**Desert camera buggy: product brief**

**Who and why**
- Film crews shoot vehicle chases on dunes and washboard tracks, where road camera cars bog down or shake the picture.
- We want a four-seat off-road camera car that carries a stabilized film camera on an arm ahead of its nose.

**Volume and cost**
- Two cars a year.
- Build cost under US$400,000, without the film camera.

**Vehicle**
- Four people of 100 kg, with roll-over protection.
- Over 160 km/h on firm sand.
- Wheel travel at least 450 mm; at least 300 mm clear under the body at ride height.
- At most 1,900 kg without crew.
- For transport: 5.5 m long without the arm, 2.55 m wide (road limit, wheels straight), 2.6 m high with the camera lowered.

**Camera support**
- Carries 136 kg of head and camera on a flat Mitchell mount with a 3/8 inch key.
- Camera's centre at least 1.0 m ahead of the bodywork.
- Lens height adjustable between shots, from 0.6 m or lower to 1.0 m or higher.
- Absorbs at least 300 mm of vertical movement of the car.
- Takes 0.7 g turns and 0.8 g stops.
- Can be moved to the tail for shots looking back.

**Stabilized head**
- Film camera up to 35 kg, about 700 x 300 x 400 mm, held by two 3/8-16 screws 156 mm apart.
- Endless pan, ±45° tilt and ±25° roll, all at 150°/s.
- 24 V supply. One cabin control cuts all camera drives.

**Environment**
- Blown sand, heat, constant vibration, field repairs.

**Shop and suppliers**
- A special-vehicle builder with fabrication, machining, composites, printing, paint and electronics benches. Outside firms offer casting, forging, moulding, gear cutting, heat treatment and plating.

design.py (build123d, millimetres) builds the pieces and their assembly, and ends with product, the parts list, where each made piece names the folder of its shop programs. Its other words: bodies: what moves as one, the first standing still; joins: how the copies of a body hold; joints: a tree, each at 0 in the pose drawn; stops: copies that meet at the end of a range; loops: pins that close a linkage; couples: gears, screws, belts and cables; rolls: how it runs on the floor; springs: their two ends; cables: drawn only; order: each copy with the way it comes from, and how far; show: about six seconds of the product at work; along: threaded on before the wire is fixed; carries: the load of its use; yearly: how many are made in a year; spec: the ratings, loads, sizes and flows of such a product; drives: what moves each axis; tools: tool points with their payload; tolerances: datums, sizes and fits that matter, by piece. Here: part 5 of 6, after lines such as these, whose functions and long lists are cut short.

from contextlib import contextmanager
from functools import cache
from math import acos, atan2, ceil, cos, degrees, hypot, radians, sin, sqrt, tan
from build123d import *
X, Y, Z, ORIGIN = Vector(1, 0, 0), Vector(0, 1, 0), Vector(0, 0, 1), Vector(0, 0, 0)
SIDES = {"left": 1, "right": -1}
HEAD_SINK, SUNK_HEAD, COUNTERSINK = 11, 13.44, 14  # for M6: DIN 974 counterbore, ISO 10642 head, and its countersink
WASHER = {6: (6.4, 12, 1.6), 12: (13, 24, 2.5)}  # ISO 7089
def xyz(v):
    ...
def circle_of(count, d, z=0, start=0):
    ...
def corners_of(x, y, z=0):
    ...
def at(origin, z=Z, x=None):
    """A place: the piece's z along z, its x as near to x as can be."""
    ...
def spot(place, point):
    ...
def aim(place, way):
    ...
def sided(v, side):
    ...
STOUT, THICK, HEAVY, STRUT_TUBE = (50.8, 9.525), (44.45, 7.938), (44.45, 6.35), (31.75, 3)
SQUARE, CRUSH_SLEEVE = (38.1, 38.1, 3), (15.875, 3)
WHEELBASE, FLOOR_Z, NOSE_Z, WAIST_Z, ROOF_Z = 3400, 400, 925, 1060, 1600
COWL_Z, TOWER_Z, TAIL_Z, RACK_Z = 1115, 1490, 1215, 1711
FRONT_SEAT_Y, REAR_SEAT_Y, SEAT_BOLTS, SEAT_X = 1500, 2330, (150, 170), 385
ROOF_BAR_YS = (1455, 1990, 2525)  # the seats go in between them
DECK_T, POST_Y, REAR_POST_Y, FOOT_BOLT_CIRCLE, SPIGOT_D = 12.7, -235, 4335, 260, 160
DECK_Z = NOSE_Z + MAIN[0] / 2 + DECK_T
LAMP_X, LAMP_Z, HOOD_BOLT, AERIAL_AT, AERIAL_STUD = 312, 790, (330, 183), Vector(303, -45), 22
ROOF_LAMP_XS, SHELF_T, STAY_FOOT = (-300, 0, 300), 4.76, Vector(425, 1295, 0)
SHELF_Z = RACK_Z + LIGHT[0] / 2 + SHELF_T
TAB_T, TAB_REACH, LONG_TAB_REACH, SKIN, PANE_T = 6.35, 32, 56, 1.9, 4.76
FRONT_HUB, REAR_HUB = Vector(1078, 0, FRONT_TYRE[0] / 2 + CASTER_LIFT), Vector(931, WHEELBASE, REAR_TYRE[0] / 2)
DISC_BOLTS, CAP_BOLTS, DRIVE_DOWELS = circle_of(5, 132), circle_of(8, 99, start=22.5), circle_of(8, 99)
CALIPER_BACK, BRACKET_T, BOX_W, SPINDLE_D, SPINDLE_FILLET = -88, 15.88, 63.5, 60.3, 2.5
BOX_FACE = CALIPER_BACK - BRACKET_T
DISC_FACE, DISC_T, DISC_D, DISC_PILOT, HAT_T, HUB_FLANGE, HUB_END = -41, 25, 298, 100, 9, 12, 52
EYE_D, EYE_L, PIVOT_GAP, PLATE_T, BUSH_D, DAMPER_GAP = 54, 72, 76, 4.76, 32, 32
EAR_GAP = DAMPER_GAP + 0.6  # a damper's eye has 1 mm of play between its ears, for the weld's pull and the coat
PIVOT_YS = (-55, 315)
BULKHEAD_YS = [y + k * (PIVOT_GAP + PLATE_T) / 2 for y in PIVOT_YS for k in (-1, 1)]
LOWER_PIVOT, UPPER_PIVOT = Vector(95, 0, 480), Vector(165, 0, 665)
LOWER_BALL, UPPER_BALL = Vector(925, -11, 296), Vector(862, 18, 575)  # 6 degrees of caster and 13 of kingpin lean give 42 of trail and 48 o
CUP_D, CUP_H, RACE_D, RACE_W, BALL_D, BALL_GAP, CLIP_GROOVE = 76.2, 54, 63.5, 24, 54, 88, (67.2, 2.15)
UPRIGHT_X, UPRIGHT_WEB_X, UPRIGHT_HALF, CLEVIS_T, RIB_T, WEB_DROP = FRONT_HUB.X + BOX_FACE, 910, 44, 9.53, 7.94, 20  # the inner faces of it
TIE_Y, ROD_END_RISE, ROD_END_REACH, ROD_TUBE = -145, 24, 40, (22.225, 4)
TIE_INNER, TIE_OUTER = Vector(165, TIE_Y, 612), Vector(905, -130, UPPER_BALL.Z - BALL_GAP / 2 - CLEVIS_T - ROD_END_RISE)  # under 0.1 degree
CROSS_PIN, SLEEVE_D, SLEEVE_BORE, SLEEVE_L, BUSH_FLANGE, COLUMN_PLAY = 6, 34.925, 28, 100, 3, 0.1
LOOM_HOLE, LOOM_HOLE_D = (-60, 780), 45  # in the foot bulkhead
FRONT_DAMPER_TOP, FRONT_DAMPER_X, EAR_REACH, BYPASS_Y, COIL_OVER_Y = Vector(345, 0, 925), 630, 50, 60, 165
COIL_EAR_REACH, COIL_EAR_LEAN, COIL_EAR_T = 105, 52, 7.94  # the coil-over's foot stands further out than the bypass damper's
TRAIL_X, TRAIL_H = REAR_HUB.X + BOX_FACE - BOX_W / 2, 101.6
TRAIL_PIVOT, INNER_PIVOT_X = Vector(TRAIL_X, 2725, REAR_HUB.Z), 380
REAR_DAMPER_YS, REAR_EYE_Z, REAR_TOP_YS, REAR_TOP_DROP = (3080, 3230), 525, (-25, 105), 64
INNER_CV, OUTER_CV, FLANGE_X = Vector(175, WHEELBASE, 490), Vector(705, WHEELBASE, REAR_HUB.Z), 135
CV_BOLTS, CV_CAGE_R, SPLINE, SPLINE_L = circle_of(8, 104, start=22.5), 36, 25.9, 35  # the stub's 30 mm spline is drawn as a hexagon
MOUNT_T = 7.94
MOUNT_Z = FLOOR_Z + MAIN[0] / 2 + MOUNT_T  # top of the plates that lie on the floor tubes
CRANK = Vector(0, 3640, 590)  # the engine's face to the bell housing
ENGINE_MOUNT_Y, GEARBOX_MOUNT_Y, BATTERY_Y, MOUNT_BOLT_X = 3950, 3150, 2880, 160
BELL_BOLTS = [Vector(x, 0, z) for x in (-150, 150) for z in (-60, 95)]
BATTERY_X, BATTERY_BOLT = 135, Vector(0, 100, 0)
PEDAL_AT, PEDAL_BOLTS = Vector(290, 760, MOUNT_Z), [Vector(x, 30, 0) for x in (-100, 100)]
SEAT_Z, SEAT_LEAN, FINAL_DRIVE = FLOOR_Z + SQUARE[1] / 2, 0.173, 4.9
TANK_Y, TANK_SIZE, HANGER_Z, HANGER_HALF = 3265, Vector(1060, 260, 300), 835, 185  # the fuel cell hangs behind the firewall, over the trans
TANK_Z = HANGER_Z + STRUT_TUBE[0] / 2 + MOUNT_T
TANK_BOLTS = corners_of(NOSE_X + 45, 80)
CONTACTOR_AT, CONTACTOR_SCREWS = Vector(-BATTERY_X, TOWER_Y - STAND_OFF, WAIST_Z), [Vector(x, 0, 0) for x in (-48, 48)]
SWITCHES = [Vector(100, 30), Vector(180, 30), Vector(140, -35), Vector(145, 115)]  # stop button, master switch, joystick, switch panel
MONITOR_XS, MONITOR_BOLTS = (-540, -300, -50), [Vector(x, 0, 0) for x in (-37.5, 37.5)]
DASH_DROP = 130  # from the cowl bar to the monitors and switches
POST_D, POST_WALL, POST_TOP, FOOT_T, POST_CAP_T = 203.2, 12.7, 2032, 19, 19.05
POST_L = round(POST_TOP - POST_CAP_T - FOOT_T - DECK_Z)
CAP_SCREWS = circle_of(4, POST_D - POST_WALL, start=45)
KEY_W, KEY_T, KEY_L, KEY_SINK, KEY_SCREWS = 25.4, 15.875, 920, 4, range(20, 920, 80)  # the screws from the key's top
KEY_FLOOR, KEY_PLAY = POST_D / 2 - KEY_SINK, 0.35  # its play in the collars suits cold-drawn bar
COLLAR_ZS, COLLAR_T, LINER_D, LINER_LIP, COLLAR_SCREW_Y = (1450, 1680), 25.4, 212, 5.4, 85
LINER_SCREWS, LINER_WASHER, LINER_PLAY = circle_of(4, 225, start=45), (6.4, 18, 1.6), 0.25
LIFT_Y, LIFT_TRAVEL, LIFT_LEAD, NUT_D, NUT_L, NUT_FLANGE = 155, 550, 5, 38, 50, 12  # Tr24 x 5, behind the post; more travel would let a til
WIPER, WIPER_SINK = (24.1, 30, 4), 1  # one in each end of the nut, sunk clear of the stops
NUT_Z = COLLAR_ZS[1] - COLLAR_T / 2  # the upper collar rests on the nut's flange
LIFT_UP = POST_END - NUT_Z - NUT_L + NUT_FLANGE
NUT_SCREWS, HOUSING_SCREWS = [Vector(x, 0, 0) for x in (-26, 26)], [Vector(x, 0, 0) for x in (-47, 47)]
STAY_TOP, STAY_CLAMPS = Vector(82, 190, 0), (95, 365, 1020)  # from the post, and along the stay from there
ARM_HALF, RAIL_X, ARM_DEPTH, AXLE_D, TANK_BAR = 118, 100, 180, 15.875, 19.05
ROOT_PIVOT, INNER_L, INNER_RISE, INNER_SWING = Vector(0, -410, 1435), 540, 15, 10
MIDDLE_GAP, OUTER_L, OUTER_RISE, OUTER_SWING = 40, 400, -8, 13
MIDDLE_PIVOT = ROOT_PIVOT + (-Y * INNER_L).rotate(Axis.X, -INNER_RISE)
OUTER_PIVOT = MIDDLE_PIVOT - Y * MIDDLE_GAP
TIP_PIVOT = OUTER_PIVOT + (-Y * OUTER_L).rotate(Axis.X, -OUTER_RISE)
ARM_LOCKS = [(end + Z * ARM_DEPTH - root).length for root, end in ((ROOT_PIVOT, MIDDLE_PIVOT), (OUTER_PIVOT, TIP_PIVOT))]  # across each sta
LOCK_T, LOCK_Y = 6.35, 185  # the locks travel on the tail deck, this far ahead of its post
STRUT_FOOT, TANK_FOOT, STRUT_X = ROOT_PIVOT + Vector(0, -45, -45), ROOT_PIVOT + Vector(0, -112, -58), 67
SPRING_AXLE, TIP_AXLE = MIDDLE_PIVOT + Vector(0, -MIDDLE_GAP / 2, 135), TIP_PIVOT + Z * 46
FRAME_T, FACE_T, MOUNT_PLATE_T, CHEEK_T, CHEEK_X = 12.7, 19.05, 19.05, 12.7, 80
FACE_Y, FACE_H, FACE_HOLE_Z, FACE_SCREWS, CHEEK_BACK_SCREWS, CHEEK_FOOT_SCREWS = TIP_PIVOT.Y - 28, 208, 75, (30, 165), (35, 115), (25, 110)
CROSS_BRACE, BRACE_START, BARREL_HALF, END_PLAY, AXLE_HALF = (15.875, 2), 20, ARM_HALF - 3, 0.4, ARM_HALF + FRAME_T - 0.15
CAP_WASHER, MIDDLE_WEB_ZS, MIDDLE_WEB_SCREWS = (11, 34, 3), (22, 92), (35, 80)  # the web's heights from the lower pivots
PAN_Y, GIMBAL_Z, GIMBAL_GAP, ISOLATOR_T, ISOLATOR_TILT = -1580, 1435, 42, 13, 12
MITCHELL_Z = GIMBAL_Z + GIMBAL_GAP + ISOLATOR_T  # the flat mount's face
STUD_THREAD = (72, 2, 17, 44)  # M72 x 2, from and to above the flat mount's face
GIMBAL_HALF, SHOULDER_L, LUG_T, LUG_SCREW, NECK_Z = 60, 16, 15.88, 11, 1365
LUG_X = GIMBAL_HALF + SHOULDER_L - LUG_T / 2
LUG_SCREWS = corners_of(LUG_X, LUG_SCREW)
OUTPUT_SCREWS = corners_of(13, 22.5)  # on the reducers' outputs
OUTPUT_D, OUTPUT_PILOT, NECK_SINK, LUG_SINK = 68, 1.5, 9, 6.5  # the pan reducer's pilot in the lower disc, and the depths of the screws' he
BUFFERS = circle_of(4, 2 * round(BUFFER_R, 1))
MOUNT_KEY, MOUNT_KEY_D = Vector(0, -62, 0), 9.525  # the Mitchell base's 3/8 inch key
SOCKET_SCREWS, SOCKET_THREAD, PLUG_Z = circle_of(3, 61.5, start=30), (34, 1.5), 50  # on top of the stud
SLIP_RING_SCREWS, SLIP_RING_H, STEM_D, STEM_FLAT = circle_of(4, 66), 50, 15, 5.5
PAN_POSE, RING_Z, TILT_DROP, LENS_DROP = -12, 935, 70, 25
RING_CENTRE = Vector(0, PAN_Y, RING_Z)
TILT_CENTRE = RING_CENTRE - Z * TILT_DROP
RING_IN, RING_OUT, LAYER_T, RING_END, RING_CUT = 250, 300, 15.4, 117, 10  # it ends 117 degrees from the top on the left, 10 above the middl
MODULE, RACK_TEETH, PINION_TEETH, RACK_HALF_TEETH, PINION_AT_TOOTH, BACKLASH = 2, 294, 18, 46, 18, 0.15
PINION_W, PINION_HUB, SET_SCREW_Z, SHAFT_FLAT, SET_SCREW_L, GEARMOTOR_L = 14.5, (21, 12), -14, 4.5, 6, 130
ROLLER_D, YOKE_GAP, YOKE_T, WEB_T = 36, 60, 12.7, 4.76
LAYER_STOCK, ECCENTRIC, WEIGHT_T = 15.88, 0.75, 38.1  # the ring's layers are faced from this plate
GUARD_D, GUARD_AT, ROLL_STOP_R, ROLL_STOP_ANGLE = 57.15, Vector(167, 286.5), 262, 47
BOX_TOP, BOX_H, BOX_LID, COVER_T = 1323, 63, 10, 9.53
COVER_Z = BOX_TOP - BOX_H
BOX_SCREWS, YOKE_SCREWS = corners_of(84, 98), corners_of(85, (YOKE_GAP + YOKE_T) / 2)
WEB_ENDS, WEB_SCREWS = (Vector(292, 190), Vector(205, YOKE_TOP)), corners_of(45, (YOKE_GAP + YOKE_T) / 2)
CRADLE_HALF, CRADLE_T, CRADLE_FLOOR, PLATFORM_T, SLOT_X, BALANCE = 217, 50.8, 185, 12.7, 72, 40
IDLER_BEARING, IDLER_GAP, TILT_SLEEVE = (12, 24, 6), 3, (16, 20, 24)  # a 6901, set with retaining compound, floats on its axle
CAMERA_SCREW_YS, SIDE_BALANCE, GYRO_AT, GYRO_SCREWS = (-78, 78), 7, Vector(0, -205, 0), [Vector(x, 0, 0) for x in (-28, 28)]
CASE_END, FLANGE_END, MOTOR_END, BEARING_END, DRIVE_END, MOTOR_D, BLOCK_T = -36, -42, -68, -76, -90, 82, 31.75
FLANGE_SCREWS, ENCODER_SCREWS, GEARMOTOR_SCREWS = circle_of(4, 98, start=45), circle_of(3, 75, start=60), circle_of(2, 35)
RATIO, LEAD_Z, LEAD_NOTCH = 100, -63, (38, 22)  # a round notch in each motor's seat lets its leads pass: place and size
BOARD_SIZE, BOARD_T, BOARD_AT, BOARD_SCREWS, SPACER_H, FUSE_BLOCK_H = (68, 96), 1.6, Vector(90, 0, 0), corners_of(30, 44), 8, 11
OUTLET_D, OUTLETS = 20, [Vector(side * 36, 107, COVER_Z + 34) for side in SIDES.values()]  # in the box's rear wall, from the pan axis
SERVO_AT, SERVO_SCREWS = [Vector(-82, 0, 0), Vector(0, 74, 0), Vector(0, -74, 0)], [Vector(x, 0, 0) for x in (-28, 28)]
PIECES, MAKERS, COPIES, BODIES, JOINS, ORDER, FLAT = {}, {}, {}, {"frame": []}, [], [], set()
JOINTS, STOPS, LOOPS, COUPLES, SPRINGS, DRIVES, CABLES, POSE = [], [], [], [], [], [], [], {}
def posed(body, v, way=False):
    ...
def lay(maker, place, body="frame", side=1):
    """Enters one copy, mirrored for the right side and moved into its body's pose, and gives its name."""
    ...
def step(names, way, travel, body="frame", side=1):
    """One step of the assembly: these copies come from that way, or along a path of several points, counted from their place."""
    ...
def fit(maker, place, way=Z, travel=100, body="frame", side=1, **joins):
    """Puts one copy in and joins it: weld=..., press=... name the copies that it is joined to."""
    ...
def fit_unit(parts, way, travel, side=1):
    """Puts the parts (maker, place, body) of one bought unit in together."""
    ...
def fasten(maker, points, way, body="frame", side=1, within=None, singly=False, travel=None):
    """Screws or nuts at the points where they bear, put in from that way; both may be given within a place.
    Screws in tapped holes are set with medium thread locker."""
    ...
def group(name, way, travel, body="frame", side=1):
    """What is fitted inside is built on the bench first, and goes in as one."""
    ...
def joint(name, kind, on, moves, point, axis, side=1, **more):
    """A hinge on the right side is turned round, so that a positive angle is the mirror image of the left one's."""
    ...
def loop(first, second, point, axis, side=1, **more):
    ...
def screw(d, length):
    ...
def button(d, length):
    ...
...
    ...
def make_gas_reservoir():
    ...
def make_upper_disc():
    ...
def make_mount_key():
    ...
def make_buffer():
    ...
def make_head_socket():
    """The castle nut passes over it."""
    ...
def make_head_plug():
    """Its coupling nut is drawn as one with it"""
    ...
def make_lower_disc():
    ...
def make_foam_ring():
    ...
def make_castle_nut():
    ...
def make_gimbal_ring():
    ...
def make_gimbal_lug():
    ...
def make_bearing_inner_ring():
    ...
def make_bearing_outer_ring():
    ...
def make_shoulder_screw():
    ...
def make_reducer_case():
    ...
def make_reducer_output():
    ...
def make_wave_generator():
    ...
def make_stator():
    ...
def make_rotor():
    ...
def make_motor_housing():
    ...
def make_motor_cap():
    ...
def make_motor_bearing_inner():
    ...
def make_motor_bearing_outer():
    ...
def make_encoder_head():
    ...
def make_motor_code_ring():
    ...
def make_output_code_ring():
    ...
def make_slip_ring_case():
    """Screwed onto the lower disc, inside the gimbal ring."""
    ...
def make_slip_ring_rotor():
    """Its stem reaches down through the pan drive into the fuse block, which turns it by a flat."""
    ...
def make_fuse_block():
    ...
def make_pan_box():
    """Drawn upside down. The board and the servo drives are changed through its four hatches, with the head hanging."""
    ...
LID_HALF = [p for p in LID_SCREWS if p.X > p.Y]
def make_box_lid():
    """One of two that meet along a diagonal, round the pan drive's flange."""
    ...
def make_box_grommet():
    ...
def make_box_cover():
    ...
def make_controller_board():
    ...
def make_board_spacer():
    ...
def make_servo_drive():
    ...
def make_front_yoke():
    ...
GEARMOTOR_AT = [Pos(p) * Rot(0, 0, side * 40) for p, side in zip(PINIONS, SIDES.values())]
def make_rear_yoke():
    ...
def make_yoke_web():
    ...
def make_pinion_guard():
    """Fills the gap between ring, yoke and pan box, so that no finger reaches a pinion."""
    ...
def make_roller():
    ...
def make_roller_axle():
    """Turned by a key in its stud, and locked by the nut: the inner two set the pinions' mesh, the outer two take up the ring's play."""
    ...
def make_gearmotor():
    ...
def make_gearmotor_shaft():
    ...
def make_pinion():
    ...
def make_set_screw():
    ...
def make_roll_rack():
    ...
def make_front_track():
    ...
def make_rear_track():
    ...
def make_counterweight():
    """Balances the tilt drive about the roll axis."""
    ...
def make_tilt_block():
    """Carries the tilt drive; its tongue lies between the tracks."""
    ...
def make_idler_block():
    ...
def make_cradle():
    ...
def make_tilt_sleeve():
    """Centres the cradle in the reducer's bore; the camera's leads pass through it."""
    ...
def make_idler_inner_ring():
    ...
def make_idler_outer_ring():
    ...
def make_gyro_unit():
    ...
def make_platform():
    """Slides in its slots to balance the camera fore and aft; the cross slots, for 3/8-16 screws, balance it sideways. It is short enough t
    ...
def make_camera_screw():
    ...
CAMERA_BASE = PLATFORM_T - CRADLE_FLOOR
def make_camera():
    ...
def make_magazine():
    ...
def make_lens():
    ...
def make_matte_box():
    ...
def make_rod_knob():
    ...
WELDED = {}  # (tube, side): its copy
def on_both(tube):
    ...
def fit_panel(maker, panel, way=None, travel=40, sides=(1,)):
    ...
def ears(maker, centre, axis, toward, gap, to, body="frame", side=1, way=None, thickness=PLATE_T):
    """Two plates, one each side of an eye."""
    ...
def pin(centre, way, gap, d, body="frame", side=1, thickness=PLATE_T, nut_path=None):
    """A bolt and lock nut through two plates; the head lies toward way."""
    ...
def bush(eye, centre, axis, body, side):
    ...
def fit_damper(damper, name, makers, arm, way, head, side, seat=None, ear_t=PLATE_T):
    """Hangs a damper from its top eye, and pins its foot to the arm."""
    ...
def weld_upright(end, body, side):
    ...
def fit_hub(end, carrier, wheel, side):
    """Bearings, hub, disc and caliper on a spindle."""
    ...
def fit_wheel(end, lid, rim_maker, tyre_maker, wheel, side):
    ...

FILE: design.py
def fit_wishbone(body, pivot, legs, makers, ball, upright, side):
    cup_place = at(ball, -Z)
    with group(body, X, 150, body, side):
        cup = fit(make_ball_cup, cup_place, Z, 100, body, side)
        names = []
        for leg, maker in zip(legs, makers[side < 0]):
            names.append(fit(maker, leg.place, leg.points[-2] - leg.points[-1], 80, body, side, weld=[cup, *names] if leg.size == STOUT else cup))
        eyes = [fit(make_pivot_eye, at(pivot + Y * y, Y), -X, 60, body, side, weld=name) for y, name in zip(PIVOT_YS, names)]
        if legs[0] is LOWER_FRONT:
            cross = fit(make_lower_cross_tube, LOWER_CROSS.place, pivot - LOWER_BALL, 300, body, side, weld=names)
            for maker, y, reach, thickness in ((make_bypass_ear, BYPASS_Y, BYPASS_EAR, PLATE_T), (make_coil_ear, COIL_OVER_Y, COIL_EAR, COIL_EAR_T)):
                ears(maker, EAR_ROOT + Y * y, Y, reach, EAR_GAP, cross, body, side, thickness=thickness)
        for y, eye in zip(PIVOT_YS, eyes):
            bush(eye, pivot + Y * y, Y * (-1 if y < 0 else 1), body, side)
        race, _ = fit_unit([(make_uniball_race, cup_place, body), (make_uniball, cup_place, upright)], -Z, 80, side)
        JOINS.append([race, cup, "press"])
        fit(make_cup_circlip, cup_place * Pos(0, 0, RACE_W / 2 + 0.1), -Z, 40, body, side, snap=cup)
    for y in PIVOT_YS:
        pin(pivot + Y * y, Y * (1 if y < 0 else -1), PIVOT_GAP, 16, side=side)


def fit_rod(maker, a, b, body, ball_bodies, side=1, clamps=()):
    """A rod with a rod end screwed into each end, and locked by a nut; the balls stand upright."""
    way, half = (b - a).normalized(), round((b - a).length - 2 * ROD_END_REACH) / 2
    rod = fit(maker, at((a + b) / 2, way), Z, 100, body, side)
    for along in reversed(clamps):
        fit(make_clamp_collar, at(a + way * along, way, Z), -way, along, body, side, clamp=rod)
    for point, inward, ball_body in ((a, way, ball_bodies[0]), (b, -way, ball_bodies[1])):
        with group(f"{body} rod end {len(COPIES.get(make_rod_end.title, [])) + 1}", -inward, 40, body, side):
            fit_unit([(make_rod_end, at(point, inward.cross(Z.cross(inward)), inward), body), (make_rod_end_ball, Pos(point), ball_body)], Z, 40, side)
            fit(make_jam_nut, at((a + b) / 2 - inward * half, -inward), inward, 45, body, side)


def fit_front_corner(name, side):
    lower, upper, upright, wheel, tie = (f"{name} {part}" for part in ("lower wishbone", "upper wishbone", "upright", "front wheel", "tie rod"))
    legs = (make_lower_front_leg, make_lower_rear_leg), (make_right_lower_front_leg, make_right_lower_rear_leg)
    fit_wishbone(lower, LOWER_PIVOT, (LOWER_FRONT, LOWER_REAR), legs, LOWER_BALL, upright, side)
    away = (FRONT_COIL.foot - FRONT_COIL.top).cross(Y)
    body, rod, _ = fit_damper(FRONT_COIL, f"{name} front coil-over", (make_front_damper_body, make_front_damper_rod, make_front_spring), lower, away, Y, side, FRONT_SEAT, COIL_EAR_T)
    fit_damper(FRONT_BYPASS, f"{name} front bypass", (make_front_bypass_body, make_front_bypass_rod), lower, away, -Y, side)
    STOPS.extend({"joint": f"{name} front travel", "at": angle, "between": [rod, body]} for angle in LOWER_RANGE)
    legs = (make_upper_front_leg, make_upper_rear_leg), (make_right_upper_front_leg, make_right_upper_rear_leg)
    fit_wishbone(upper, UPPER_PIVOT, (UPPER_FRONT, UPPER_REAR), legs, UPPER_BALL, upright, side)
    with group(tie, [Z * 5, Vector(700, 0, -60)], 0, tie, side):
        fit_rod(make_tie_rod, TIE_INNER, TIE_OUTER, tie, ("rack", upright), side)
    fasten(screw(12, 70), [TIE_INNER + Z * ROD_END_RISE], Z, "rack", side)
    end = at(FRONT_HUB, X, Y)
    with group(upright, X, 150, upright, side):
        weld_upright(end, upright, side)
    # The lower ball's nut is slid in under the spindle, and its bolt is screwed up into it
    fit(nut(16), Pos(LOWER_BALL + Z * (BALL_GAP / 2 + CLEVIS_T)), -X, 40, upright, side)
    fasten(bolt(16, 130), [LOWER_BALL - Z * (BALL_GAP / 2 + CLEVIS_T)], -Z, upright, side)
    pin(UPPER_BALL, Z, BALL_GAP, 16, upright, side, CLEVIS_T)
    pin(TIE_OUTER, Z, 2 * ROD_END_RISE, 12, upright, side, CLEVIS_T)
    joint(f"{name} front travel", "hinge", "frame", lower, LOWER_PIVOT + Y * PIVOT_YS[0], -Y, side, range=LOWER_RANGE)
    joint(upper, "hinge", "frame", upper, UPPER_PIVOT + Y * PIVOT_YS[0], -Y, side)
    joint(f"{name} lower ball", "ball", lower, upright, LOWER_BALL, UPPER_BALL - LOWER_BALL, side)
    joint(f"{name} inner rod end", "ball", "rack", tie, TIE_INNER, TIE_OUTER - TIE_INNER, side)
    loop(upper, upright, UPPER_BALL, Z, side, type="ball")
    loop(tie, upright, TIE_OUTER, Z, side, type="ball")
    fit_hub(end, upright, wheel, side)
    fit_wheel(end, make_hub_cap, make_front_rim, make_front_tyre, wheel, side)


def fit_rear_corner(name, side):
    arm, wheel, output = f"{name} trailing arm", f"{name} rear wheel", "output"
    inner_cage, sleeve, shaft, outer_cage = (f"{name} {part}" for part in ("inner cage", "shaft sleeve", "shaft", "outer cage"))
    end, way = at(REAR_HUB, X, Y), (OUTER_CV - INNER_CV).normalized()
    cup_at = at(INNER_CV, X, Z)
    with group(arm, -Z, 250, arm, side):
        box = fit(make_trailing_arm, TRAIL_BOX.place, Z, 100, arm, side)
        brace = fit(make_trailing_brace, TRAIL_BRACE.place, -X, 50, arm, side, weld=box)
        cross = fit(make_trailing_cross_tube, TRAIL_CROSS.place, -Y, 120, arm, side, weld=[box, brace])
        eyes = [fit(make_pivot_eye, at(p, X), w, 80, arm, side, weld=tube) for p, w, tube in ((TRAIL_PIVOT, X, box), (INNER_PIVOT, -Y, brace))]
        fit(make_spindle, end, X, 100, arm, side, weld=box)
        fit(make_caliper_bracket, end * Pos(0, 0, BOX_FACE + BRACKET_T / 2), X, 170, arm, side, weld=box)
        ears(make_trailing_ear, Vector(TRAIL_X, REAR_DAMPER_YS[0], REAR_HUB.Z + TRAIL_H / 2), X, Y, EAR_GAP, box, arm, side, Z)
        fit(make_big_plug, at(TRAIL_CROSS.points[0], -X), -X, 20, arm, side, press=cross)
        for eye, point, axis in zip(eyes, (TRAIL_PIVOT, INNER_PIVOT), (X, -X)):
            bush(eye, point, axis, arm, side)
        hub = fit_hub(end, arm, wheel, side)
        dowels = fasten(dowel(8, 24), [p + Z * (HUB_END - 14) for p in DRIVE_DOWELS], Z, wheel, side, end)  # they carry the drive; the screws only clamp
        JOINS.extend([name, hub, "press"] for name in dowels)
        parts = [(make_outer_cv_stub, at(OUTER_CV, -X), wheel), (make_cv_cage, at(OUTER_CV, way + X), outer_cage), (make_shaft, at(OUTER_CV, -way), shaft)]
        parts += [(make_shaft_sleeve, at(INNER_CV, way), sleeve), (make_cv_cage, at(INNER_CV, way + X), inner_cage), (make_inner_cv_cup, cup_at, output)]
        fit_unit(parts, -X, 270, side)
    for point in (TRAIL_PIVOT, INNER_PIVOT):
        pin(point, X if point is TRAIL_PIVOT else -X, PIVOT_GAP, 16, side=side)
    for p in CV_BOLTS:
        fit(screw(8, 20), cup_at * Pos(p + Z * (FLANGE_X - INNER_CV.X + 8)), [X * 22, X * 22 + aim(cup_at, p)], 0, output, side)
    joint(f"{name} rear travel", "hinge", "frame", arm, TRAIL_PIVOT, X, side, range=TRAIL_RANGE)
    JOINTS[-1]["axis"] = xyz(X)
    joint(f"{name} inner joint", "hinge", output, inner_cage, INNER_CV, Z, side)
    joint(f"{name} inner star", "hinge", inner_cage, sleeve, INNER_CV, Y, side)
    joint(f"{name} plunge", "slide", sleeve, shaft, OUTER_CV, way, side, range=[-15, 90])
    joint(f"{name} outer star", "hinge", shaft, outer_cage, OUTER_CV, Y, side)
    for k in (-1, 1):
        loop(outer_cage, wheel, OUTER_CV + Z * (k * CV_CAGE_R), Z, side)
    body, rod, _ = fit_damper(REAR_COIL, f"{name} rear coil-over", (make_rear_damper_body, make_rear_damper_rod, make_rear_spring), arm, -Y, X, side, REAR_SEAT)
    fit_damper(REAR_BYPASS, f"{name} rear bypass", (make_rear_bypass_body, make_rear_bypass_rod), arm, Y, X, side)
    STOPS.extend({"joint": f"{name} rear travel", "at": angle, "between": [rod, body]} for angle in TRAIL_RANGE)
    fit_wheel(end, make_drive_flange, make_rear_rim, make_rear_tyre, wheel, side)
    fasten(button(10, 20), [Z * (HUB_END + SPLINE_L + 5)], Z, wheel, side, end)


def weld_floor_plates():
    for maker, y in ((make_engine_mount, ENGINE_MOUNT_Y), (make_engine_mount, GEARBOX_MOUNT_Y), (make_battery_tray, BATTERY_Y)):
        fit(maker, Pos(0, y, MOUNT_Z - MOUNT_T / 2), travel=30, weld=on_both(ENGINE_RAIL))
    fit(make_pedal_plate, Pos(PEDAL_AT - Z * (MOUNT_T / 2)), travel=30, weld=[WELDED[KEEL, 1], WELDED[SILL, 1]])


def fit_power_train():
    crank_at, output_at = at(CRANK, Y), at(CRANK + OUTPUT_AT, X, Z)
    with group("power train", [Z * 70, Vector(1200, 0, 70)], 0):
        engine = fit_unit([(make_engine, Pos(CRANK), "frame"), (make_crankshaft, crank_at, "crank")], Z, 100)
        _, *shafts = fit_unit([(make_transaxle, Pos(CRANK), "frame"), (make_input_shaft, crank_at, "crank"), (make_output_shaft, output_at, "output")], -Y, 100)
        fasten(screw(10, 35), [CRANK + p - Y * 14 for p in BELL_BOLTS], -Y, singly=True)
    fasten(bolt(12, 30), [CRANK + p - Z * MOUNT_T for y in (ENGINE_MOUNT_Y, GEARBOX_MOUNT_Y) for p in feet(y)], -Z)
    joint("drive", "hinge", "frame", "output", output_at.position, X)
    joint("crank", "hinge", "frame", "crank", CRANK + Y * 260, Y)
    COUPLES.append({"follows": "crank", "drive": "drive", "ratio": FINAL_DRIVE, "between": shafts, "unit": True})
    # In top gear: 650 N m through 4.9:1 at 92%; 6000 rpm gives 196 km/h. The clutch is drawn closed, and the other gears are left out
    # The brake is the four discs, worked by the pedal
    DRIVES.append({"joint": "drive", "by": engine, "rated": 2600, "peak": 2900, "speed": 7350, "brake": True})
    fit(make_radiator, RADIATOR.place, RADIATOR.normal, 60)
    fasten(button(6, 10), RADIATOR.screws, RADIATOR.normal)

def fit_cabin():
    with group("upper firewall", [Z * -520, Vector(1550, 0, -520)], 0):
        fit(make_upper_firewall, UPPER_FIREWALL.place)
        fit(make_contactor, Pos(CONTACTOR_AT), Y, 20)
        fasten(button(6, 12), [CONTACTOR_AT + p - Y * SKIN for p in CONTACTOR_SCREWS], -Y)
    fasten(button(6, 8), UPPER_FIREWALL.screws, -Y)
    under = Z * (SEAT_Z - SQUARE[1])
    for y, before, after in ((REAR_SEAT_Y, *ROOF_BAR_YS[1:]), (FRONT_SEAT_Y, *ROOF_BAR_YS[:2])):  # each seat comes down between two roof bars, along its own lean
        shift = (before + after) / 2 - y - SEAT_LEAN * (ROOF_Z - SEAT_Z) + 40
        for side in SIDES.values():
            start = Vector(-side * 215, shift, 5)
            path = [Z * 5, start] if shift < 0 else [Z * 5, Vector(start.X, 0, 5), Vector(start.X, SEAT_LEAN * 700, 705), start + Vector(0, SEAT_LEAN * 700, 700)]
            fit(make_seat, Pos(side * SEAT_X, y, SEAT_Z), [*path, start + Vector(0, SEAT_LEAN * 1250, 1250)])
            fasten(button(8, 50), [p + Vector(side * SEAT_X, y) + under for p in corners_of(*SEAT_BOLTS)], -Z)
    fit(make_fuel_cell, Pos(0, TANK_Y, TANK_Z), [Z * 3, Vector(1300, 0, 3)])
    fasten(screw(8, 25), [p + Vector(0, TANK_Y, TANK_Z - MOUNT_T) for p in TANK_BOLTS], -Z)
    for maker, side in ((make_starter_battery, 1), (make_film_battery, -1)):
        fit(maker, Pos(BATTERY_X, BATTERY_Y, MOUNT_Z), [Z * 30, Vector(1200, 0, 30)], side=side)
        fasten(screw(8, 16), [Vector(BATTERY_X + 40, BATTERY_Y + k * BATTERY_BOLT.Y, MOUNT_Z + 8) for k in (-1, 1)], Z, side=side)
    fit_panel(make_firewall, FIREWALL, [FIREWALL.normal * 8, FIREWALL.normal * 8 + X * 1500])
    for place in GROMMETS:
        fit(make_firewall_grommet, place, FIREWALL.normal, 200)
    fit(make_bulkhead_grommet, at((LOOM_HOLE[0], BULKHEAD_YS[-1], LOOM_HOLE[1]), Y), Y, 200)
    fit(make_pedal_box, Pos(PEDAL_AT), travel=40)
    fasten(screw(8, 16), [PEDAL_AT + p + Z * 8 for p in PEDAL_BOLTS], Z)
    face = DASH.place * Pos(0, DASH_DROP, DASH.thickness / 2)
    with group("dash", [Y * 70, Vector(60, 70, 0), Vector(60, 70, 800)], 0):
        dash = fit(make_dash, DASH.place)
        for maker, point in [*[(make_monitor, X * x) for x in MONITOR_XS], (make_switch_panel, SWITCHES[3])]:
            fit(maker, face * Pos(point), Y, 60)
            fasten(screw(4, 12), [p + point - Z * DASH.thickness for p in MONITOR_BOLTS], -Z, within=face)
        for maker, point in zip((make_stop_button, make_master_switch, make_joystick), SWITCHES):
            fit(maker, face * Pos(point), Y, 60, clamp=dash)
    fasten(button(6, 12), DASH.screws, Y)


def fit_lamps():
    for side in SIDES.values():
        place = at((side * LAMP_X, POST_Y - 20, LAMP_Z), -Y)
        fit_unit([(maker, place, "frame") for maker in (make_lamp_bowl, make_lamp_rim, make_lamp_lens)], -Z, 60)
        fasten(button(10, 25), [Vector(side * LAMP_X, POST_Y + 10, DECK_Z)], Z)
    fit(make_deck_antenna, Pos(AERIAL_AT + Vector(0, POST_Y, DECK_Z)), Z, 20)


def fit_post(name, base):
    """Either post takes the carriage."""
    top = base * Pos(0, 0, FOOT_T + POST_L)
    with group(name, Z, 100):
        foot = fit(make_post_foot, base)
        fit(make_post, base * Pos(0, 0, FOOT_T), weld=foot)
        fit(make_post_key, top * Pos(0, KEY_FLOOR, 0), Y, 30)
        fasten(make_key_screw, [Vector(0, KEY_FLOOR + KEY_T - (COUNTERSINK - SUNK_HEAD) / 2, -z) for z in KEY_SCREWS], Y, within=top, travel=30)
    fasten(washer(12), circle_of(8, FOOT_BOLT_CIRCLE, FOOT_T, 22.5), Z, within=base)
    fasten(screw(12, 35), circle_of(8, FOOT_BOLT_CIRCLE, FOOT_T + WASHER[12][2], 22.5), Z, within=base)
    return top


def fit_posts():
    top = fit_post("rear post", Pos(0, REAR_POST_Y, TAIL_Z - NOSE_Z + DECK_Z))
    fit(make_post_lid, top * Pos(0, 0, PLATE_T / 2))
    fasten(screw(5, 16), [p + Z * PLATE_T for p in CAP_SCREWS], Z, within=top)
    stowed = Pos(0, REAR_POST_Y - LOCK_Y, TAIL_Z - NOSE_Z + DECK_Z)
    for k in (0.5, 1.5):
        fit(make_arm_lock, stowed * Pos(0, 0, k * LOCK_T))
    fasten(button(10, 25), [Vector(side * ARM_LOCKS[0] / 2, 0, 2 * LOCK_T) for side in SIDES.values()], Z, within=stowed)
    top = fit_post("nose post", Pos(0, POST_Y, DECK_Z))
    for k, z in enumerate(COLLAR_ZS):
        with group(f"collar {k + 1}", Z, 650, "carriage"):
            fit(make_collar, Pos(0, POST_Y, z), body="carriage")
            fit(make_liner, Pos(0, POST_Y, z + LINER_LIP / 2), Z, 30, "carriage")
            face = Pos(0, POST_Y, z + COLLAR_T / 2)
            fasten(make_liner_washer, LINER_SCREWS, Z, "carriage", within=face, travel=10)
            fasten(button(6, 12), [p + Z * LINER_WASHER[2] for p in LINER_SCREWS], Z, "carriage", within=face)
    lift, nut_at = top * Pos(0, LIFT_Y, POST_CAP_T), Pos(0, POST_Y + LIFT_Y, NUT_Z)
    cap = fit(make_post_cap, top * Pos(0, 0, POST_CAP_T / 2))
    fasten(screw(5, 30), [p + Z * POST_CAP_T for p in CAP_SCREWS], Z, within=top)
    wipers = [(make_lift_wiper, nut_at * Pos(0, 0, z), "carriage") for z in (WIPER_SINK - NUT_FLANGE, NUT_L - NUT_FLANGE - WIPER_SINK - WIPER[2])]
    _, spindle, lift_nut, *wipers = fit_unit([(make_lift_block, lift, "frame"), (make_lift_screw, lift, "lift screw"), (make_lift_nut, nut_at, "carriage"), *wipers], Y, 100)
    JOINS.extend([wiper, lift_nut, "press"] for wiper in wipers)
    fasten(screw(8, 25), [p + Z * 12 for p in HOUSING_SCREWS], Z, within=lift)
    fasten(screw(5, 25), [p - Z * 6 for p in NUT_SCREWS], -Z, "carriage", within=nut_at, singly=True, travel=35)  # they only keep the nut from turning
    fit(make_hand_wheel, lift * Pos(0, 0, 145), Z, 40, "lift screw")
    fit(spring_pin(CROSS_PIN, 32), lift * at(Z * 155, X), X, 34, "lift screw", press=spindle)
    with group("stay", X, 150):
        fit_rod(make_stay, *STAY_ENDS, "frame", ("frame", "frame"), clamps=STAY_CLAMPS)
    fasten(screw(12, 65), [STAY_ENDS[0] - Z * ROD_END_RISE], -Z)
    fasten(screw(12, 70), [STAY_ENDS[1] + Z * ROD_END_RISE], Z)
    fasten(nut(12), [STAY_FOOT + Z * (SHELF_Z - SHELF_T)], -Z, travel=55)
    travel = [LIFT_UP - LIFT_TRAVEL, LIFT_UP]
    joint("lift screw", "hinge", "frame", "lift screw", lift.position + Z * 70, Z, range=[-360 * t / LIFT_LEAD for t in reversed(travel)], holds_by=[lift_nut, spindle])
    joint("carriage", "slide", "frame", "carriage", (0, POST_Y, sum(COLLAR_ZS) / 2), Z, range=travel)
    COUPLES.append({"follows": "carriage", "drive": "lift screw", "ratio": -LIFT_LEAD / 360, "between": [lift_nut, spindle], "unit": True})
    STOPS.extend({"joint": "carriage", "at": end, "between": [lift_nut, other]} for end, other in zip(travel, (spindle, cap)))


def zigzag(maker, lattice):
    """The two bars of a link's lattice: piece, place and the way it comes from."""
    first, last = -lattice.points[0].Y, -lattice.points[1].Y
    return [(maker, turn * lattice.place, -X) for turn in (Pos(), Pos(0, first - last - LATTICE_GAP, 0) * Rot(0, 180, 0))]


def fit_link(body, root, rise, rail, rail_maker, lattice, crossed=False):
    """A ladder of two barrels, two rails and its lattice, with its bushes."""
    place, length = Pos(root) * Rot(-rise, 0, 0), -rail.points[1].Y
    with group(body, -Y if "lower" in body else Z, 100, body):
        first, bars = fit(rail_maker, place * rail.place, X, 50, body), []
        for maker, bar_at, way in lattice:
            bars.append(fit(maker, place * bar_at, aim(place, way), 50, body, weld=[first] * (len(bars) < 2) + bars[:1] * crossed))
        rails = [first, fit(rail_maker, place * Pos(-2 * RAIL_X, 0, 0) * rail.place, -X, 50, body, weld=[bars[0], bars[-1]])]
        barrels = [fit(make_link_barrel, place * at(Y * y, X), aim(place, way), 50, body, weld=rails) for y, way in ((0, Y), (-length, -Y))]
        for y, barrel in zip((0, -length), barrels):
            for way in (X, -X):
                fit(make_link_bush, place * at(Y * y + way * BARREL_HALF, way), way, 25, body, press=barrel)


def fit_axle(point, body, maker=make_axle):
    fit(maker, at(point, X), X, 2 * AXLE_HALF + 10, body)
    for side in SIDES.values():
        fasten(make_cap_washer, [point + X * (ARM_HALF + FRAME_T)], X, body, side, travel=10)
        fasten(button(10, 20), [point + X * (ARM_HALF + FRAME_T + CAP_WASHER[2])], X, body, side)


def fit_side_plates(maker, pivot, body, size, screws):
    for side in SIDES.values():
        fit(maker, at(pivot + X * (ARM_HALF + FRAME_T / 2), X, Y), X, 30, body, side)
        fasten(size, [p + X * (ARM_HALF + FRAME_T) for p in screws], X, body, side)


def fit_tip_frame():
    face = at((0, FACE_Y - FACE_T / 2, FACE_Z), -Y)
    with group("tip bracket", -Y, 100, "tip frame"):
        fit(make_face_plate, face, body="tip frame")
        for side in SIDES.values():
            fit(make_cheek, at((side * CHEEK_X, FACE_Y - FACE_T, FACE_Z), X, Y), -Y, 30, "tip frame")
            fasten(button(8, 35), [Vector(side * CHEEK_X, FACE_Y, FACE_Z + z) for z in CHEEK_BACK_SCREWS], Y, "tip frame")
        fit(make_mount_plate, at((0, PAN_Y, MITCHELL_Z + MOUNT_PLATE_T / 2), -Z, -X), -Z, 30, "tip frame")
        fasten(screw(8, 25), [p + Vector(0, PAN_Y, MITCHELL_Z + 9) for p in CHEEK_FEET], -Z, "tip frame")
        fit(make_antenna, face * at(Y * FACE_H, Y), Z, 20, "tip frame")
        fit(make_gauge, face * Pos(35, FACE_H - 35, FACE_T / 2), -Y, 20, "tip frame")
        fit_side_plates(make_tip_plate, TIP_PIVOT, "tip frame", button(8, 30), FACE_EDGE_SCREWS)


def fit_arm_springs():
    for strut, side in SIDES.items():  # each is fed down through the lower link a little steeper than it stands, and swung up
        shift, steep = Pos(side * STRUT_X, 0, 0), -3
        parts = (make_strut_cylinder, shift * STRUT.body_at, f"{strut} strut"), (make_strut_rod, shift * STRUT.rod_at, f"{strut} strut rod")
        can, rod = fit_unit(parts, (STRUT.top - STRUT.foot).rotate(Axis.X, steep), 400)
        ORDER[-1]["turn"] = {"at": xyz(SPRING_AXLE), "axis": xyz(X), "angle": steep}
        joint(f"{strut} strut eye", "hinge", "middle frame", f"{strut} strut", shift.position + SPRING_AXLE, X)
        joint(f"{strut} strut stroke", "slide", f"{strut} strut", f"{strut} strut rod", shift.position + STRUT_FOOT, STRUT.foot - STRUT.top, range=[STRUT.short - STRUT.length, STRUT.long - STRUT.length])
        loop(f"{strut} strut rod", "carriage", shift.position + STRUT_FOOT, X)
        SPRINGS.append({"copy": rod, "from": ["middle frame", xyz(shift.position + SPRING_AXLE)], "to": ["carriage", xyz(shift.position + STRUT_FOOT)]})
    STOPS.extend({"joint": "inner float", "at": k * INNER_SWING, "between": [rod, can]} for k in (-1, 1))
    can, rod = fit_unit([(make_air_spring, PULLER.body_at, "air spring"), (make_air_spring_rod, PULLER.rod_at, "air spring rod")], Z, 100)
    STOPS.extend({"joint": "outer float", "at": k * OUTER_SWING, "between": [rod, can]} for k in (-1, 1))
    SPRINGS.append({"copy": rod, "from": ["middle frame", xyz(SPRING_AXLE)], "to": ["tip frame", xyz(TIP_AXLE)]})
    for point, body, way, short, long in (  # the spacers' middles, in steps of STRUT_X
        (STRUT_FOOT, "carriage", -Z, (-1.5, 1.5), (0,)),
        (SPRING_AXLE, "middle frame", Z, (-1.5, -0.5, 0.5, 1.5), ()),
        (TIP_AXLE, "tip frame", Z, (), (-1, 1)),
    ):
        for maker, steps in ((make_axle_spacer, short), (make_long_spacer, long)):
            for k in steps:
                fit(maker, at(point + X * (k * STRUT_X), X), way, 40, body)
        fit_axle(point, body, make_spring_axle)


def fit_arm():
    """Built out from the carriage along the lower links; the springs and the upper links follow."""
    fit_side_plates(make_root_plate, ROOT_PIVOT, "carriage", screw(8, 30), COLLAR_SCREWS)
    fasten(screw(10, 30), [p - X * ((LINER_D - LINER_PLAY) / 2 + 29.98) for p in CLAMP_SCREWS], -X, "carriage")
    cross = (make_lower_lattice, LOWER_LATTICE.place, -X), (make_half_lattice, HALF_LATTICE.place, -Y), (make_half_lattice, Pos(0, -INNER_L, 0) * Rot(0, 0, 180) * HALF_LATTICE.place, -X)
    fit_link("inner lower link", ROOT_PIVOT, INNER_RISE, INNER_RAIL, make_inner_rail, cross, crossed=True)
    fit_axle(ROOT_PIVOT, "carriage")
    with group("middle frame", -Y, 100, "middle frame"):
        fit(make_middle_web, at(MIDDLE_PIVOT - Y * (MIDDLE_GAP / 2), -Y), body="middle frame")
        fit_side_plates(make_middle_plate, MIDDLE_PIVOT, "middle frame", button(8, 30), MIDDLE_SCREWS)
    fit_axle(MIDDLE_PIVOT, "middle frame")
    fit_link("outer lower link", OUTER_PIVOT, OUTER_RISE, OUTER_RAIL, make_outer_rail, zigzag(make_outer_lattice, OUTER_LATTICE))
    fit_axle(OUTER_PIVOT, "middle frame")
    fit_tip_frame()
    fit_axle(TIP_PIVOT, "tip frame")
    fit_arm_springs()
    with group("reservoir", -Z, 250, "carriage"):
        fit(make_reservoir_bar, Pos(TANK_FOOT), body="carriage")
        fit(make_gas_reservoir, Pos(TANK_FOOT + Z * (TANK_BAR / 2)), body="carriage")
        fasten(button(10, 35), [TANK_FOOT - Z * (TANK_BAR / 2)], -Z, "carriage")
    for side in SIDES.values():
        fasten(button(10, 30), [TANK_FOOT + X * (ARM_HALF + FRAME_T)], X, "carriage", side)
    fit_link("inner upper link", ROOT_PIVOT + Z * ARM_DEPTH, INNER_RISE, INNER_RAIL, make_inner_rail, zigzag(make_upper_lattice, UPPER_LATTICE))
    for pivot, body in ((ROOT_PIVOT, "carriage"), (MIDDLE_PIVOT, "middle frame")):
        fit_axle(pivot + Z * ARM_DEPTH, body)
    fit_link("outer upper link", OUTER_PIVOT + Z * ARM_DEPTH, OUTER_RISE, OUTER_RAIL, make_outer_rail, zigzag(make_outer_lattice, OUTER_LATTICE))
    for pivot, body in ((OUTER_PIVOT, "middle frame"), (TIP_PIVOT, "tip frame")):
        fit_axle(pivot + Z * ARM_DEPTH, body)
    for stage, root, end, on, frame, swing in (
        ("inner", ROOT_PIVOT, MIDDLE_PIVOT, "carriage", "middle frame", INNER_SWING),
        ("outer", OUTER_PIVOT, TIP_PIVOT, "middle frame", "tip frame", OUTER_SWING),
    ):
        joint(f"{stage} float", "hinge", on, f"{stage} lower link", root, -X, range=[-swing, swing])
        joint(f"{stage} upper link", "hinge", on, f"{stage} upper link", root + Z * ARM_DEPTH, -X)
        joint(frame, "hinge", f"{stage} lower link", frame, end, X)
        loop(f"{stage} upper link", frame, end + Z * ARM_DEPTH, X)
    joint("air spring eye", "hinge", "middle frame", "air spring", SPRING_AXLE, X)
    joint("air spring stroke", "slide", "air spring", "air spring rod", TIP_AXLE, TIP_AXLE - SPRING_AXLE, range=[PULLER.short - PULLER.length, PULLER.long - PULLER.length])
    loop("air spring rod", "tip frame", TIP_AXLE, X)


def fit_bearing(seat, place, inner, outer, rings=(make_bearing_inner_ring, make_bearing_outer_ring), width=8, join="press"):
    """A ball bearing, put into its seat from the place's +z, and the shoulder screw that is its axle."""
    way = aim(place, Z)
    _, race = fit_unit([(maker, place * Pos(0, 0, -width), body) for maker, body in zip(rings, (inner, outer))], way, 15)
    JOINS.append([race, seat, join])
    fit(make_shoulder_screw, place, way, 35, inner)


def fit_isolator():
    centre = Vector(0, PAN_Y, GIMBAL_Z)
    floor, face = Pos(centre - Z * GIMBAL_GAP), Pos(0, PAN_Y, MITCHELL_Z)
    top = face * Pos(0, 0, STUD_THREAD[3])
    with group("isolator", -Z, 80, "tip frame"):
        fit(make_gimbal_ring, Pos(centre), body="gimbal")
        for ways, up, body in (((X, -X), Z, "tip frame"), ((Y, -Y), -Z, "lower disc")):
            for way in ways:
                lug = fit(make_gimbal_lug, at(centre + way * LUG_X, way, up.cross(way)), way, 30, body)
                fit_bearing(lug, at(centre + way * (GIMBAL_HALF + SHOULDER_L), way), "gimbal", body)
        upper = fit(make_upper_disc, face, Z, 40, "tip frame")
        fasten(screw(6, 20), [p - Z * LUG_SINK for p in LUG_SCREWS], Z, "tip frame", within=face)
        fit(make_mount_key, face * Pos(MOUNT_KEY), Z, 20, "tip frame", press=upper)
        buffers = [fit(make_buffer, face * Pos(p - Z * ISOLATOR_T), -Z, 15, "tip frame") for p in BUFFERS]
        foam = fit(make_foam_ring, floor * Pos(0, 0, -0.4), -Z, 100, "tip frame", glue=upper)
        with group("lower disc", -Z, 60, "lower disc"):
            lower = fit(make_lower_disc, floor, body="lower disc")
            reducer = fit_reducer(PAN_DRIVE, "pan", "lower disc", "pan motor")
            fasten(screw(6, 30), [p - Z * NECK_SINK for p in OUTPUT_SCREWS], Z, "lower disc", within=floor, travel=45)
            fit_unit([(make_slip_ring_case, floor, "lower disc"), (make_slip_ring_rotor, floor, "pan")], Z, 140)
            fasten(screw(4, 12), [p + Z * 4 for p in SLIP_RING_SCREWS], Z, "lower disc", within=floor)
        fasten(screw(6, 25), [p.rotate(Axis.Z, 90) - Z * ISOLATOR_T for p in LUG_SCREWS], -Z, "lower disc", within=floor)
        fit(make_head_socket, top, Z, 30, "tip frame")
        fasten(screw(3, 10), [p + Z * 3 for p in SOCKET_SCREWS], Z, "tip frame", within=top)
    fit(make_castle_nut, Pos(0, PAN_Y, FACE_Z), Z, 50, "tip frame")  # head and isolator come off together, with this nut and one plug
    fit(make_head_plug, top, Z, 20, "tip frame")
    # The foam centres and damps the lower disc; the buffers end its range. In a 0.8 g stop the pan bearing then takes 140 N m with the rated payload
    joint("isolator pitch", "hinge", "tip frame", "gimbal", centre, X, range=[-ISOLATOR_TILT, ISOLATOR_TILT], holds_by=[foam, lower])
    joint("isolator lean", "hinge", "gimbal", "lower disc", centre, Y, range=[-ISOLATOR_TILT, ISOLATOR_TILT], holds_by=[foam, lower])
    for buffer, (name, sign) in zip(buffers, (("lean", -1), ("pitch", 1), ("lean", 1), ("pitch", -1))):
        STOPS.append({"joint": f"isolator {name}", "at": sign * ISOLATOR_TILT, "between": [lower, buffer]})
    return reducer


def head_pose():
    about = Pos(0, PAN_Y, 0)
    for body in ("pan", "pan motor", "roll", "tilt", "tilt motor", "camera", *[f"roller {k + 1}" for k in range(len(ROLLERS))], *[f"{name} pinion" for name in SIDES]):
        POSE[body] = about * Rot(0, 0, PAN_POSE) * about.inverse()


def fit_reducer(place, case, output, rotor):
    return fit_unit([(make_reducer_case, place, case), (make_reducer_output, place, output), (make_wave_generator, place, rotor)], aim(place, -Z), 60)


def fit_motor(place, reducer, case, output, rotor):
    """Motor, rear bearing and encoders behind a reducer. The bearing is pressed into its cap on the bench and slides onto the hub, so that no press force reaches the gear."""
    back = aim(place, -Z)
    housing = fit(make_motor_housing, place, back, 70, case)
    stator, magnets = fit_unit([(make_stator, place * Pos(0, 0, FLANGE_END - 20), case), (make_rotor, place * Pos(0, 0, FLANGE_END - 20), rotor)], back, 65)
    with group(f"{rotor} cap", back, 40, case):
        cap = fit(make_motor_cap, place, back, 40, case)
        inner, outer = fit_unit([(make_motor_bearing_inner, place * Pos(0, 0, BEARING_END), rotor), (make_motor_bearing_outer, place * Pos(0, 0, BEARING_END), case)], back, 40)
    fit(make_motor_code_ring, place * Pos(0, 0, BEARING_END - 5), back, 30, rotor, glue=reducer[2])
    fit(make_output_code_ring, place * Pos(0, 0, BEARING_END - 10), back, 30, output, glue=reducer[1])
    fit(make_encoder_head, place, back, 30, case)
    fasten(screw(3, 30), [p + Z * DRIVE_END for p in ENCODER_SCREWS], -Z, case, within=place)
    JOINS.extend([[stator, housing, "glue"], [magnets, reducer[2], "glue"], [inner, reducer[2], "glue"], [outer, cap, "press"]])
    return [stator, magnets]


def drive(name, place, reducer, motor, case, rotor, sign):
    """40 and 80 N m: 0.55 and 1.1 N m through 100:1 at 73%; 3000 rpm gives 180 degrees a second."""
    joint(rotor, "hinge", case, rotor, spot(place, Z * BEARING_END), aim(place, Z))
    COUPLES.append({"follows": rotor, "drive": name, "ratio": sign * RATIO, "between": [reducer[2], reducer[1]], "unit": True})
    DRIVES.append({"joint": name, "by": motor, "rated": 40, "peak": 80, "speed": 180})


def fit_ring():
    """Yoke, tracks, rack and roll drives, built up from the rear yoke plate."""
    layer, outside = lambda k: RING_PLACE * Pos(0, 0, k * LAYER_T), YOKE_GAP / 2 + YOKE_T
    fit(make_rear_yoke, RING_PLACE * Pos(0, 0, YOKE_T / 2 - outside), body="pan")
    shafts = []
    for name, place, pinion_at in zip(SIDES, GEARMOTOR_AT, PINION_PLACES):
        face = RING_PLACE * place * Pos(0, 0, -outside)
        shafts.append(fit_unit([(make_gearmotor, face, "pan"), (make_gearmotor_shaft, pinion_at * Pos(0, 0, -outside), f"{name} pinion")], Y, 70))
        fasten(screw(4, 20), [p + Z * YOKE_T for p in GEARMOTOR_SCREWS], Z, "pan", within=face)
    rear_track = fit(make_rear_track, layer(-1), -Y, 60, "roll")
    rack = fit(make_roll_rack, layer(0) * Rot(0, 0, 90), -Y, 40, "roll")
    fit(make_tilt_block, TILT_DRIVE * Pos(0, 0, FLANGE_END - BLOCK_T / 2), -Z, 80, "roll")
    fit(make_idler_block, layer(0), -Y, 40, "roll")
    for name, place in zip(SIDES, PINION_PLACES):
        pinion = fit(make_pinion, place, -Y, 30, f"{name} pinion")
        fasten(make_set_screw, [Vector(SHAFT_FLAT + SET_SCREW_L, 0, SET_SCREW_Z)], X, f"{name} pinion", within=place, travel=10)
        joint(f"{name} pinion", "hinge", "pan", f"{name} pinion", spot(place, Z * -outside), Y)
        COUPLES.append({"follows": f"{name} pinion", "drive": "ring roll", "ratio": -RACK_TEETH / PINION_TEETH, "between": [pinion, rack]})
    fit(make_front_track, layer(1), -Y, 40, "roll")
    dowels = fasten(dowel(6, 45), [p - Z * (1.5 * LAYER_T) for p in RING_DOWELS], Z, "roll", within=RING_PLACE, travel=50)
    JOINS.extend([name, rear_track, "press"] for name in dowels)
    fit(make_counterweight, layer(-1.5) * Pos(0, 0, -WEIGHT_T / 2), Y, 20, "roll")
    fasten(screw(6, 50), [p - Z * (1.5 * LAYER_T + WEIGHT_T) for p in WEIGHT_SCREWS], -Z, "roll", within=RING_PLACE)
    fasten(button(6, 45), [p + Z * (1.5 * LAYER_T) for p in RACK_SCREWS + BLOCK_SCREWS + IDLER_SCREWS], Z, "roll", within=RING_PLACE)
    fasten(screw(10, 16), [p + Z * (1.5 * LAYER_T) for p in ROLL_STOPS], Z, "roll", within=RING_PLACE)
    guards = [sided(GUARD_AT, side) for side in SIDES.values()]
    fasten(make_pinion_guard, [p - Z * (YOKE_GAP / 2) for p in guards], Z, "pan", within=RING_PLACE, travel=70)
    fasten(button(6, 25), [p - Z * outside for p in guards], -Z, "pan", within=RING_PLACE)
    for k, point in enumerate(ROLLERS):
        outward = aim(RING_PLACE, point) * (1 if point.length > RING_OUT else -1)
        fit_unit([(make_roller_axle, RING_PLACE * at(point, Z, Z.cross(point)), "pan"), (make_roller, RING_PLACE * Pos(point), f"roller {k + 1}")], outward, 50)
        joint(f"roller {k + 1}", "hinge", "pan", f"roller {k + 1}", spot(RING_PLACE, point), Y)
    fit(make_front_yoke, RING_PLACE * Pos(0, 0, outside - YOKE_T / 2), -Y, 40, "pan")
    fasten(button(8, 25), [p - Z * outside for p in ROLLER_STUDS], -Z, "pan", within=RING_PLACE)
    fasten(nut(8), [p + Z * outside for p in ROLLER_STUDS], Z, "pan", within=RING_PLACE)
    for web in WEB_PLACES:
        fit(make_yoke_web, RING_PLACE * web * Pos(0, 0, WEB_T / 2), aim(RING_PLACE * web, Z), 20, "pan")
        fasten(screw(4, 12), [p + Z * WEB_T for p in WEB_SCREWS], Z, "pan", within=RING_PLACE * web)
    joint("ring roll", "hinge", "pan", "roll", RING_CENTRE, Y, range=[-30, 30])
    # The load hangs below the roll axis, and asks 20 N m at the end of the range; the gearmotors' brakes hold it without power
    DRIVES.append({"joint": "ring roll", "by": shafts[0], "rated": 58, "peak": 82, "speed": 180, "brake": True})

def fit_cradle():
    with group("tilt drive", X, 100, "roll"):
        reducer = fit_reducer(TILT_DRIVE, "roll", "tilt", "tilt motor")
        motor = fit_motor(TILT_DRIVE, reducer, "roll", "tilt", "tilt motor")
    fasten(screw(5, 45), [p + Z * (FLANGE_END - BLOCK_T) for p in FLANGE_SCREWS], -Z, "roll", within=TILT_DRIVE)
    place = at(TILT_CENTRE, -Y)
    cradle = fit(make_cradle, place, -Z, 100, "tilt")
    fit(make_tilt_sleeve, TILT_DRIVE * Pos(0, 0, LUG_T - TILT_SLEEVE[2]), X, 30, "tilt", press=cradle)
    fasten(screw(6, 25), [p + Z * LUG_T for p in OUTPUT_SCREWS], Z, "tilt", within=TILT_DRIVE)
    fit_bearing(cradle, at(TILT_CENTRE + X * (CRADLE_HALF + IDLER_GAP - SHOULDER_L), -X), "roll", "tilt", (make_idler_inner_ring, make_idler_outer_ring), IDLER_BEARING[2], "glue")
    gyro = place * at(GYRO_AT - Z * (CRADLE_T / 2), -Z)
    fit(make_gyro_unit, gyro, Y, 20, "tilt")
    fasten(screw(4, 12), [p + Z * 4 for p in GYRO_SCREWS], Z, "tilt", within=gyro)
    # Cradle and platform run through the whole range, as a short camera does. For this long film camera the controller's limits are set to -50 and 60
    joint("tilt", "hinge", "roll", "tilt", TILT_CENTRE, -X, range=[-165, 80])
    drive("tilt", TILT_DRIVE, reducer, motor, "roll", "tilt motor", 1)


def fit_head(reducer):
    with group("head", -Z, 120, "pan"):
        fit_ring()
        fit_cradle()
        floor = Pos(0, PAN_Y, COVER_Z)
        fit(make_box_cover, floor * Pos(0, 0, -COVER_T / 2), Z, 30, "pan")
        fasten(screw(6, 20), YOKE_SCREWS, Z, "pan", within=floor)
        for point in SERVO_AT:
            fit(make_servo_drive, floor * Pos(point), Z, 30, "pan")
        fit(make_fuse_block, floor, Z, 30, "pan")
        fasten(screw(3, 10), [point + p + Z * 4 for point in [*SERVO_AT, ORIGIN] for p in SERVO_SCREWS], Z, "pan", within=floor)
        step([lay(make_board_spacer, floor * Pos(BOARD_AT + p), "pan") for p in BOARD_SCREWS], Z, 20, "pan")
        fit(make_controller_board, floor * Pos(BOARD_AT + Z * SPACER_H), Z, 30, "pan")
        fasten(screw(3, 16), [BOARD_AT + p + Z * (SPACER_H + BOARD_T) for p in BOARD_SCREWS], Z, "pan", within=floor)
    head = ORDER[-2:]
    del ORDER[-2:]
    motor = fit_motor(PAN_DRIVE, reducer, "pan", "lower disc", "pan motor")
    with group("pan box", -Z, 80, "pan"):
        fit(make_pan_box, at((0, PAN_Y, BOX_TOP), -Z), body="pan")
        for p in OUTLETS:
            fit(make_box_grommet, at(p + Y * PAN_Y, Y), Y, 30, "pan")
        for turn in (0, 180):
            lid = Pos(0, PAN_Y, BOX_TOP + SKIN / 2) * Rot(0, 0, turn)
            fit(make_box_lid, lid, Z, 10, "pan")
            fasten(screw(4, 8), [p + Z * (SKIN / 2) for p in LID_HALF], Z, "pan", within=lid)
    fasten(screw(5, 25), [p + Z * (FLANGE_END - BOX_LID) for p in FLANGE_SCREWS], -Z, "pan", within=PAN_DRIVE)
    ORDER.extend(head)
    fasten(screw(6, 20), [p - Z * COVER_T for p in BOX_SCREWS], -Z, "pan", within=floor)
    joint("pan", "hinge", "lower disc", "pan", spot(PAN_DRIVE, Z * -11), Z)
    drive("pan", PAN_DRIVE, reducer, motor, "pan", "pan motor", 1)
    platform = fit(make_platform, Pos(TILT_CENTRE + Z * (CAMERA_BASE - PLATFORM_T / 2)), Z, 60, "camera")
    clamps = fasten(screw(8, 30), [TILT_CENTRE + Vector(side * SLOT_X, 0, CAMERA_BASE) for side in SIDES.values()], Z, "tilt", travel=60)
    fit_unit([(maker, Pos(TILT_CENTRE), "camera") for maker in (make_camera, make_magazine, make_lens, make_matte_box, make_rod_knob)], [Z * 3, Vector(0, -600, 3)], 0)
    for y in CAMERA_SCREW_YS:
        fit(make_camera_screw, at(TILT_CENTRE + Vector(0, y, -CRADLE_FLOOR), -Z), -Z, 30, "camera")
    joint("balance", "slide", "tilt", "camera", TILT_CENTRE - Z * CRADLE_FLOOR, Y, range=[-BALANCE, BALANCE], holds_by=[clamps[0], platform])
    STOPS.extend({"joint": "balance", "at": k * BALANCE, "between": [platform, clamps[0]]} for k in (-1, 1))


RUBBER, RED_LEAD, BRAIDED = "black rubber", "red plastic", "steel"


def cable(d, finish, *route, side=1, origin=ORIGIN):
    """A cable or hose through points; a body's name says what the points after it are tied to."""
    # Its plugs, P-clips and ties are left out
    body, stops = "frame", []
    for item in route:
        if isinstance(item, str):
            body = item
        else:
            stops.append((body, posed(body, sided(origin + Vector(item), side))))
    legs = [(b - a).normalized() for (_, a), (_, b) in zip(stops, stops[1:])]
    ways = [legs[0], *[(a + b).normalized() for a, b in zip(legs, legs[1:])], legs[-1]]
    CABLES.append({"d": d, "finish": finish, "through": [[body, xyz(p), xyz(way)] for (body, p), way in zip(stops, ways)]})


def through_firewall(k, x, y):
    """Forward through a grommet, at a place in its bore."""
    return [spot(GROMMETS[k], (x, y, z)) for z in (30, 0, -30)]


def behind_switch(k, x=0, z=0):
    """Onto the terminals of the stop button, master switch, joystick or switch panel."""
    return [spot(DASH.place, SWITCHES[k] + Vector(x, DASH_DROP - z, DASH.thickness / 2 - 45 - back)) for back in (30, 0)]


def under_monitor(k, x):
    """Up into a monitor's socket."""
    return [spot(DASH.place, (MONITOR_XS[k] + x, DASH_DROP + 75 + down, 22)) for down in (30, 0)]


def along_keel(x):
    """Forward between the seats."""
    return [(x, 2690, 770), (x, 2560, 560), *[(x, y, SEAT_Z + 11) for y in (2400, 2330, 1330, 1260)]]


def down_the_tunnel(x, z):
    """Between the keels, over the cross member, between the batteries and up over the transaxle."""
    return [(x, y, high + z) for y, high in ((900, 392), (1700, 392), (2470, 392), (2545, 398), (2580, 438), (2625, 448), (2690, 436), (2760, 465), (2960, 690), (3100, 745), (3450, 760))]


def to_the_nose(x, z):
    """From under the dash through the bulkheads."""
    return [(LOOM_HOLE[0] + x, y, LOOM_HOLE[1] + z) for y in (430, 355, 100, -95)]
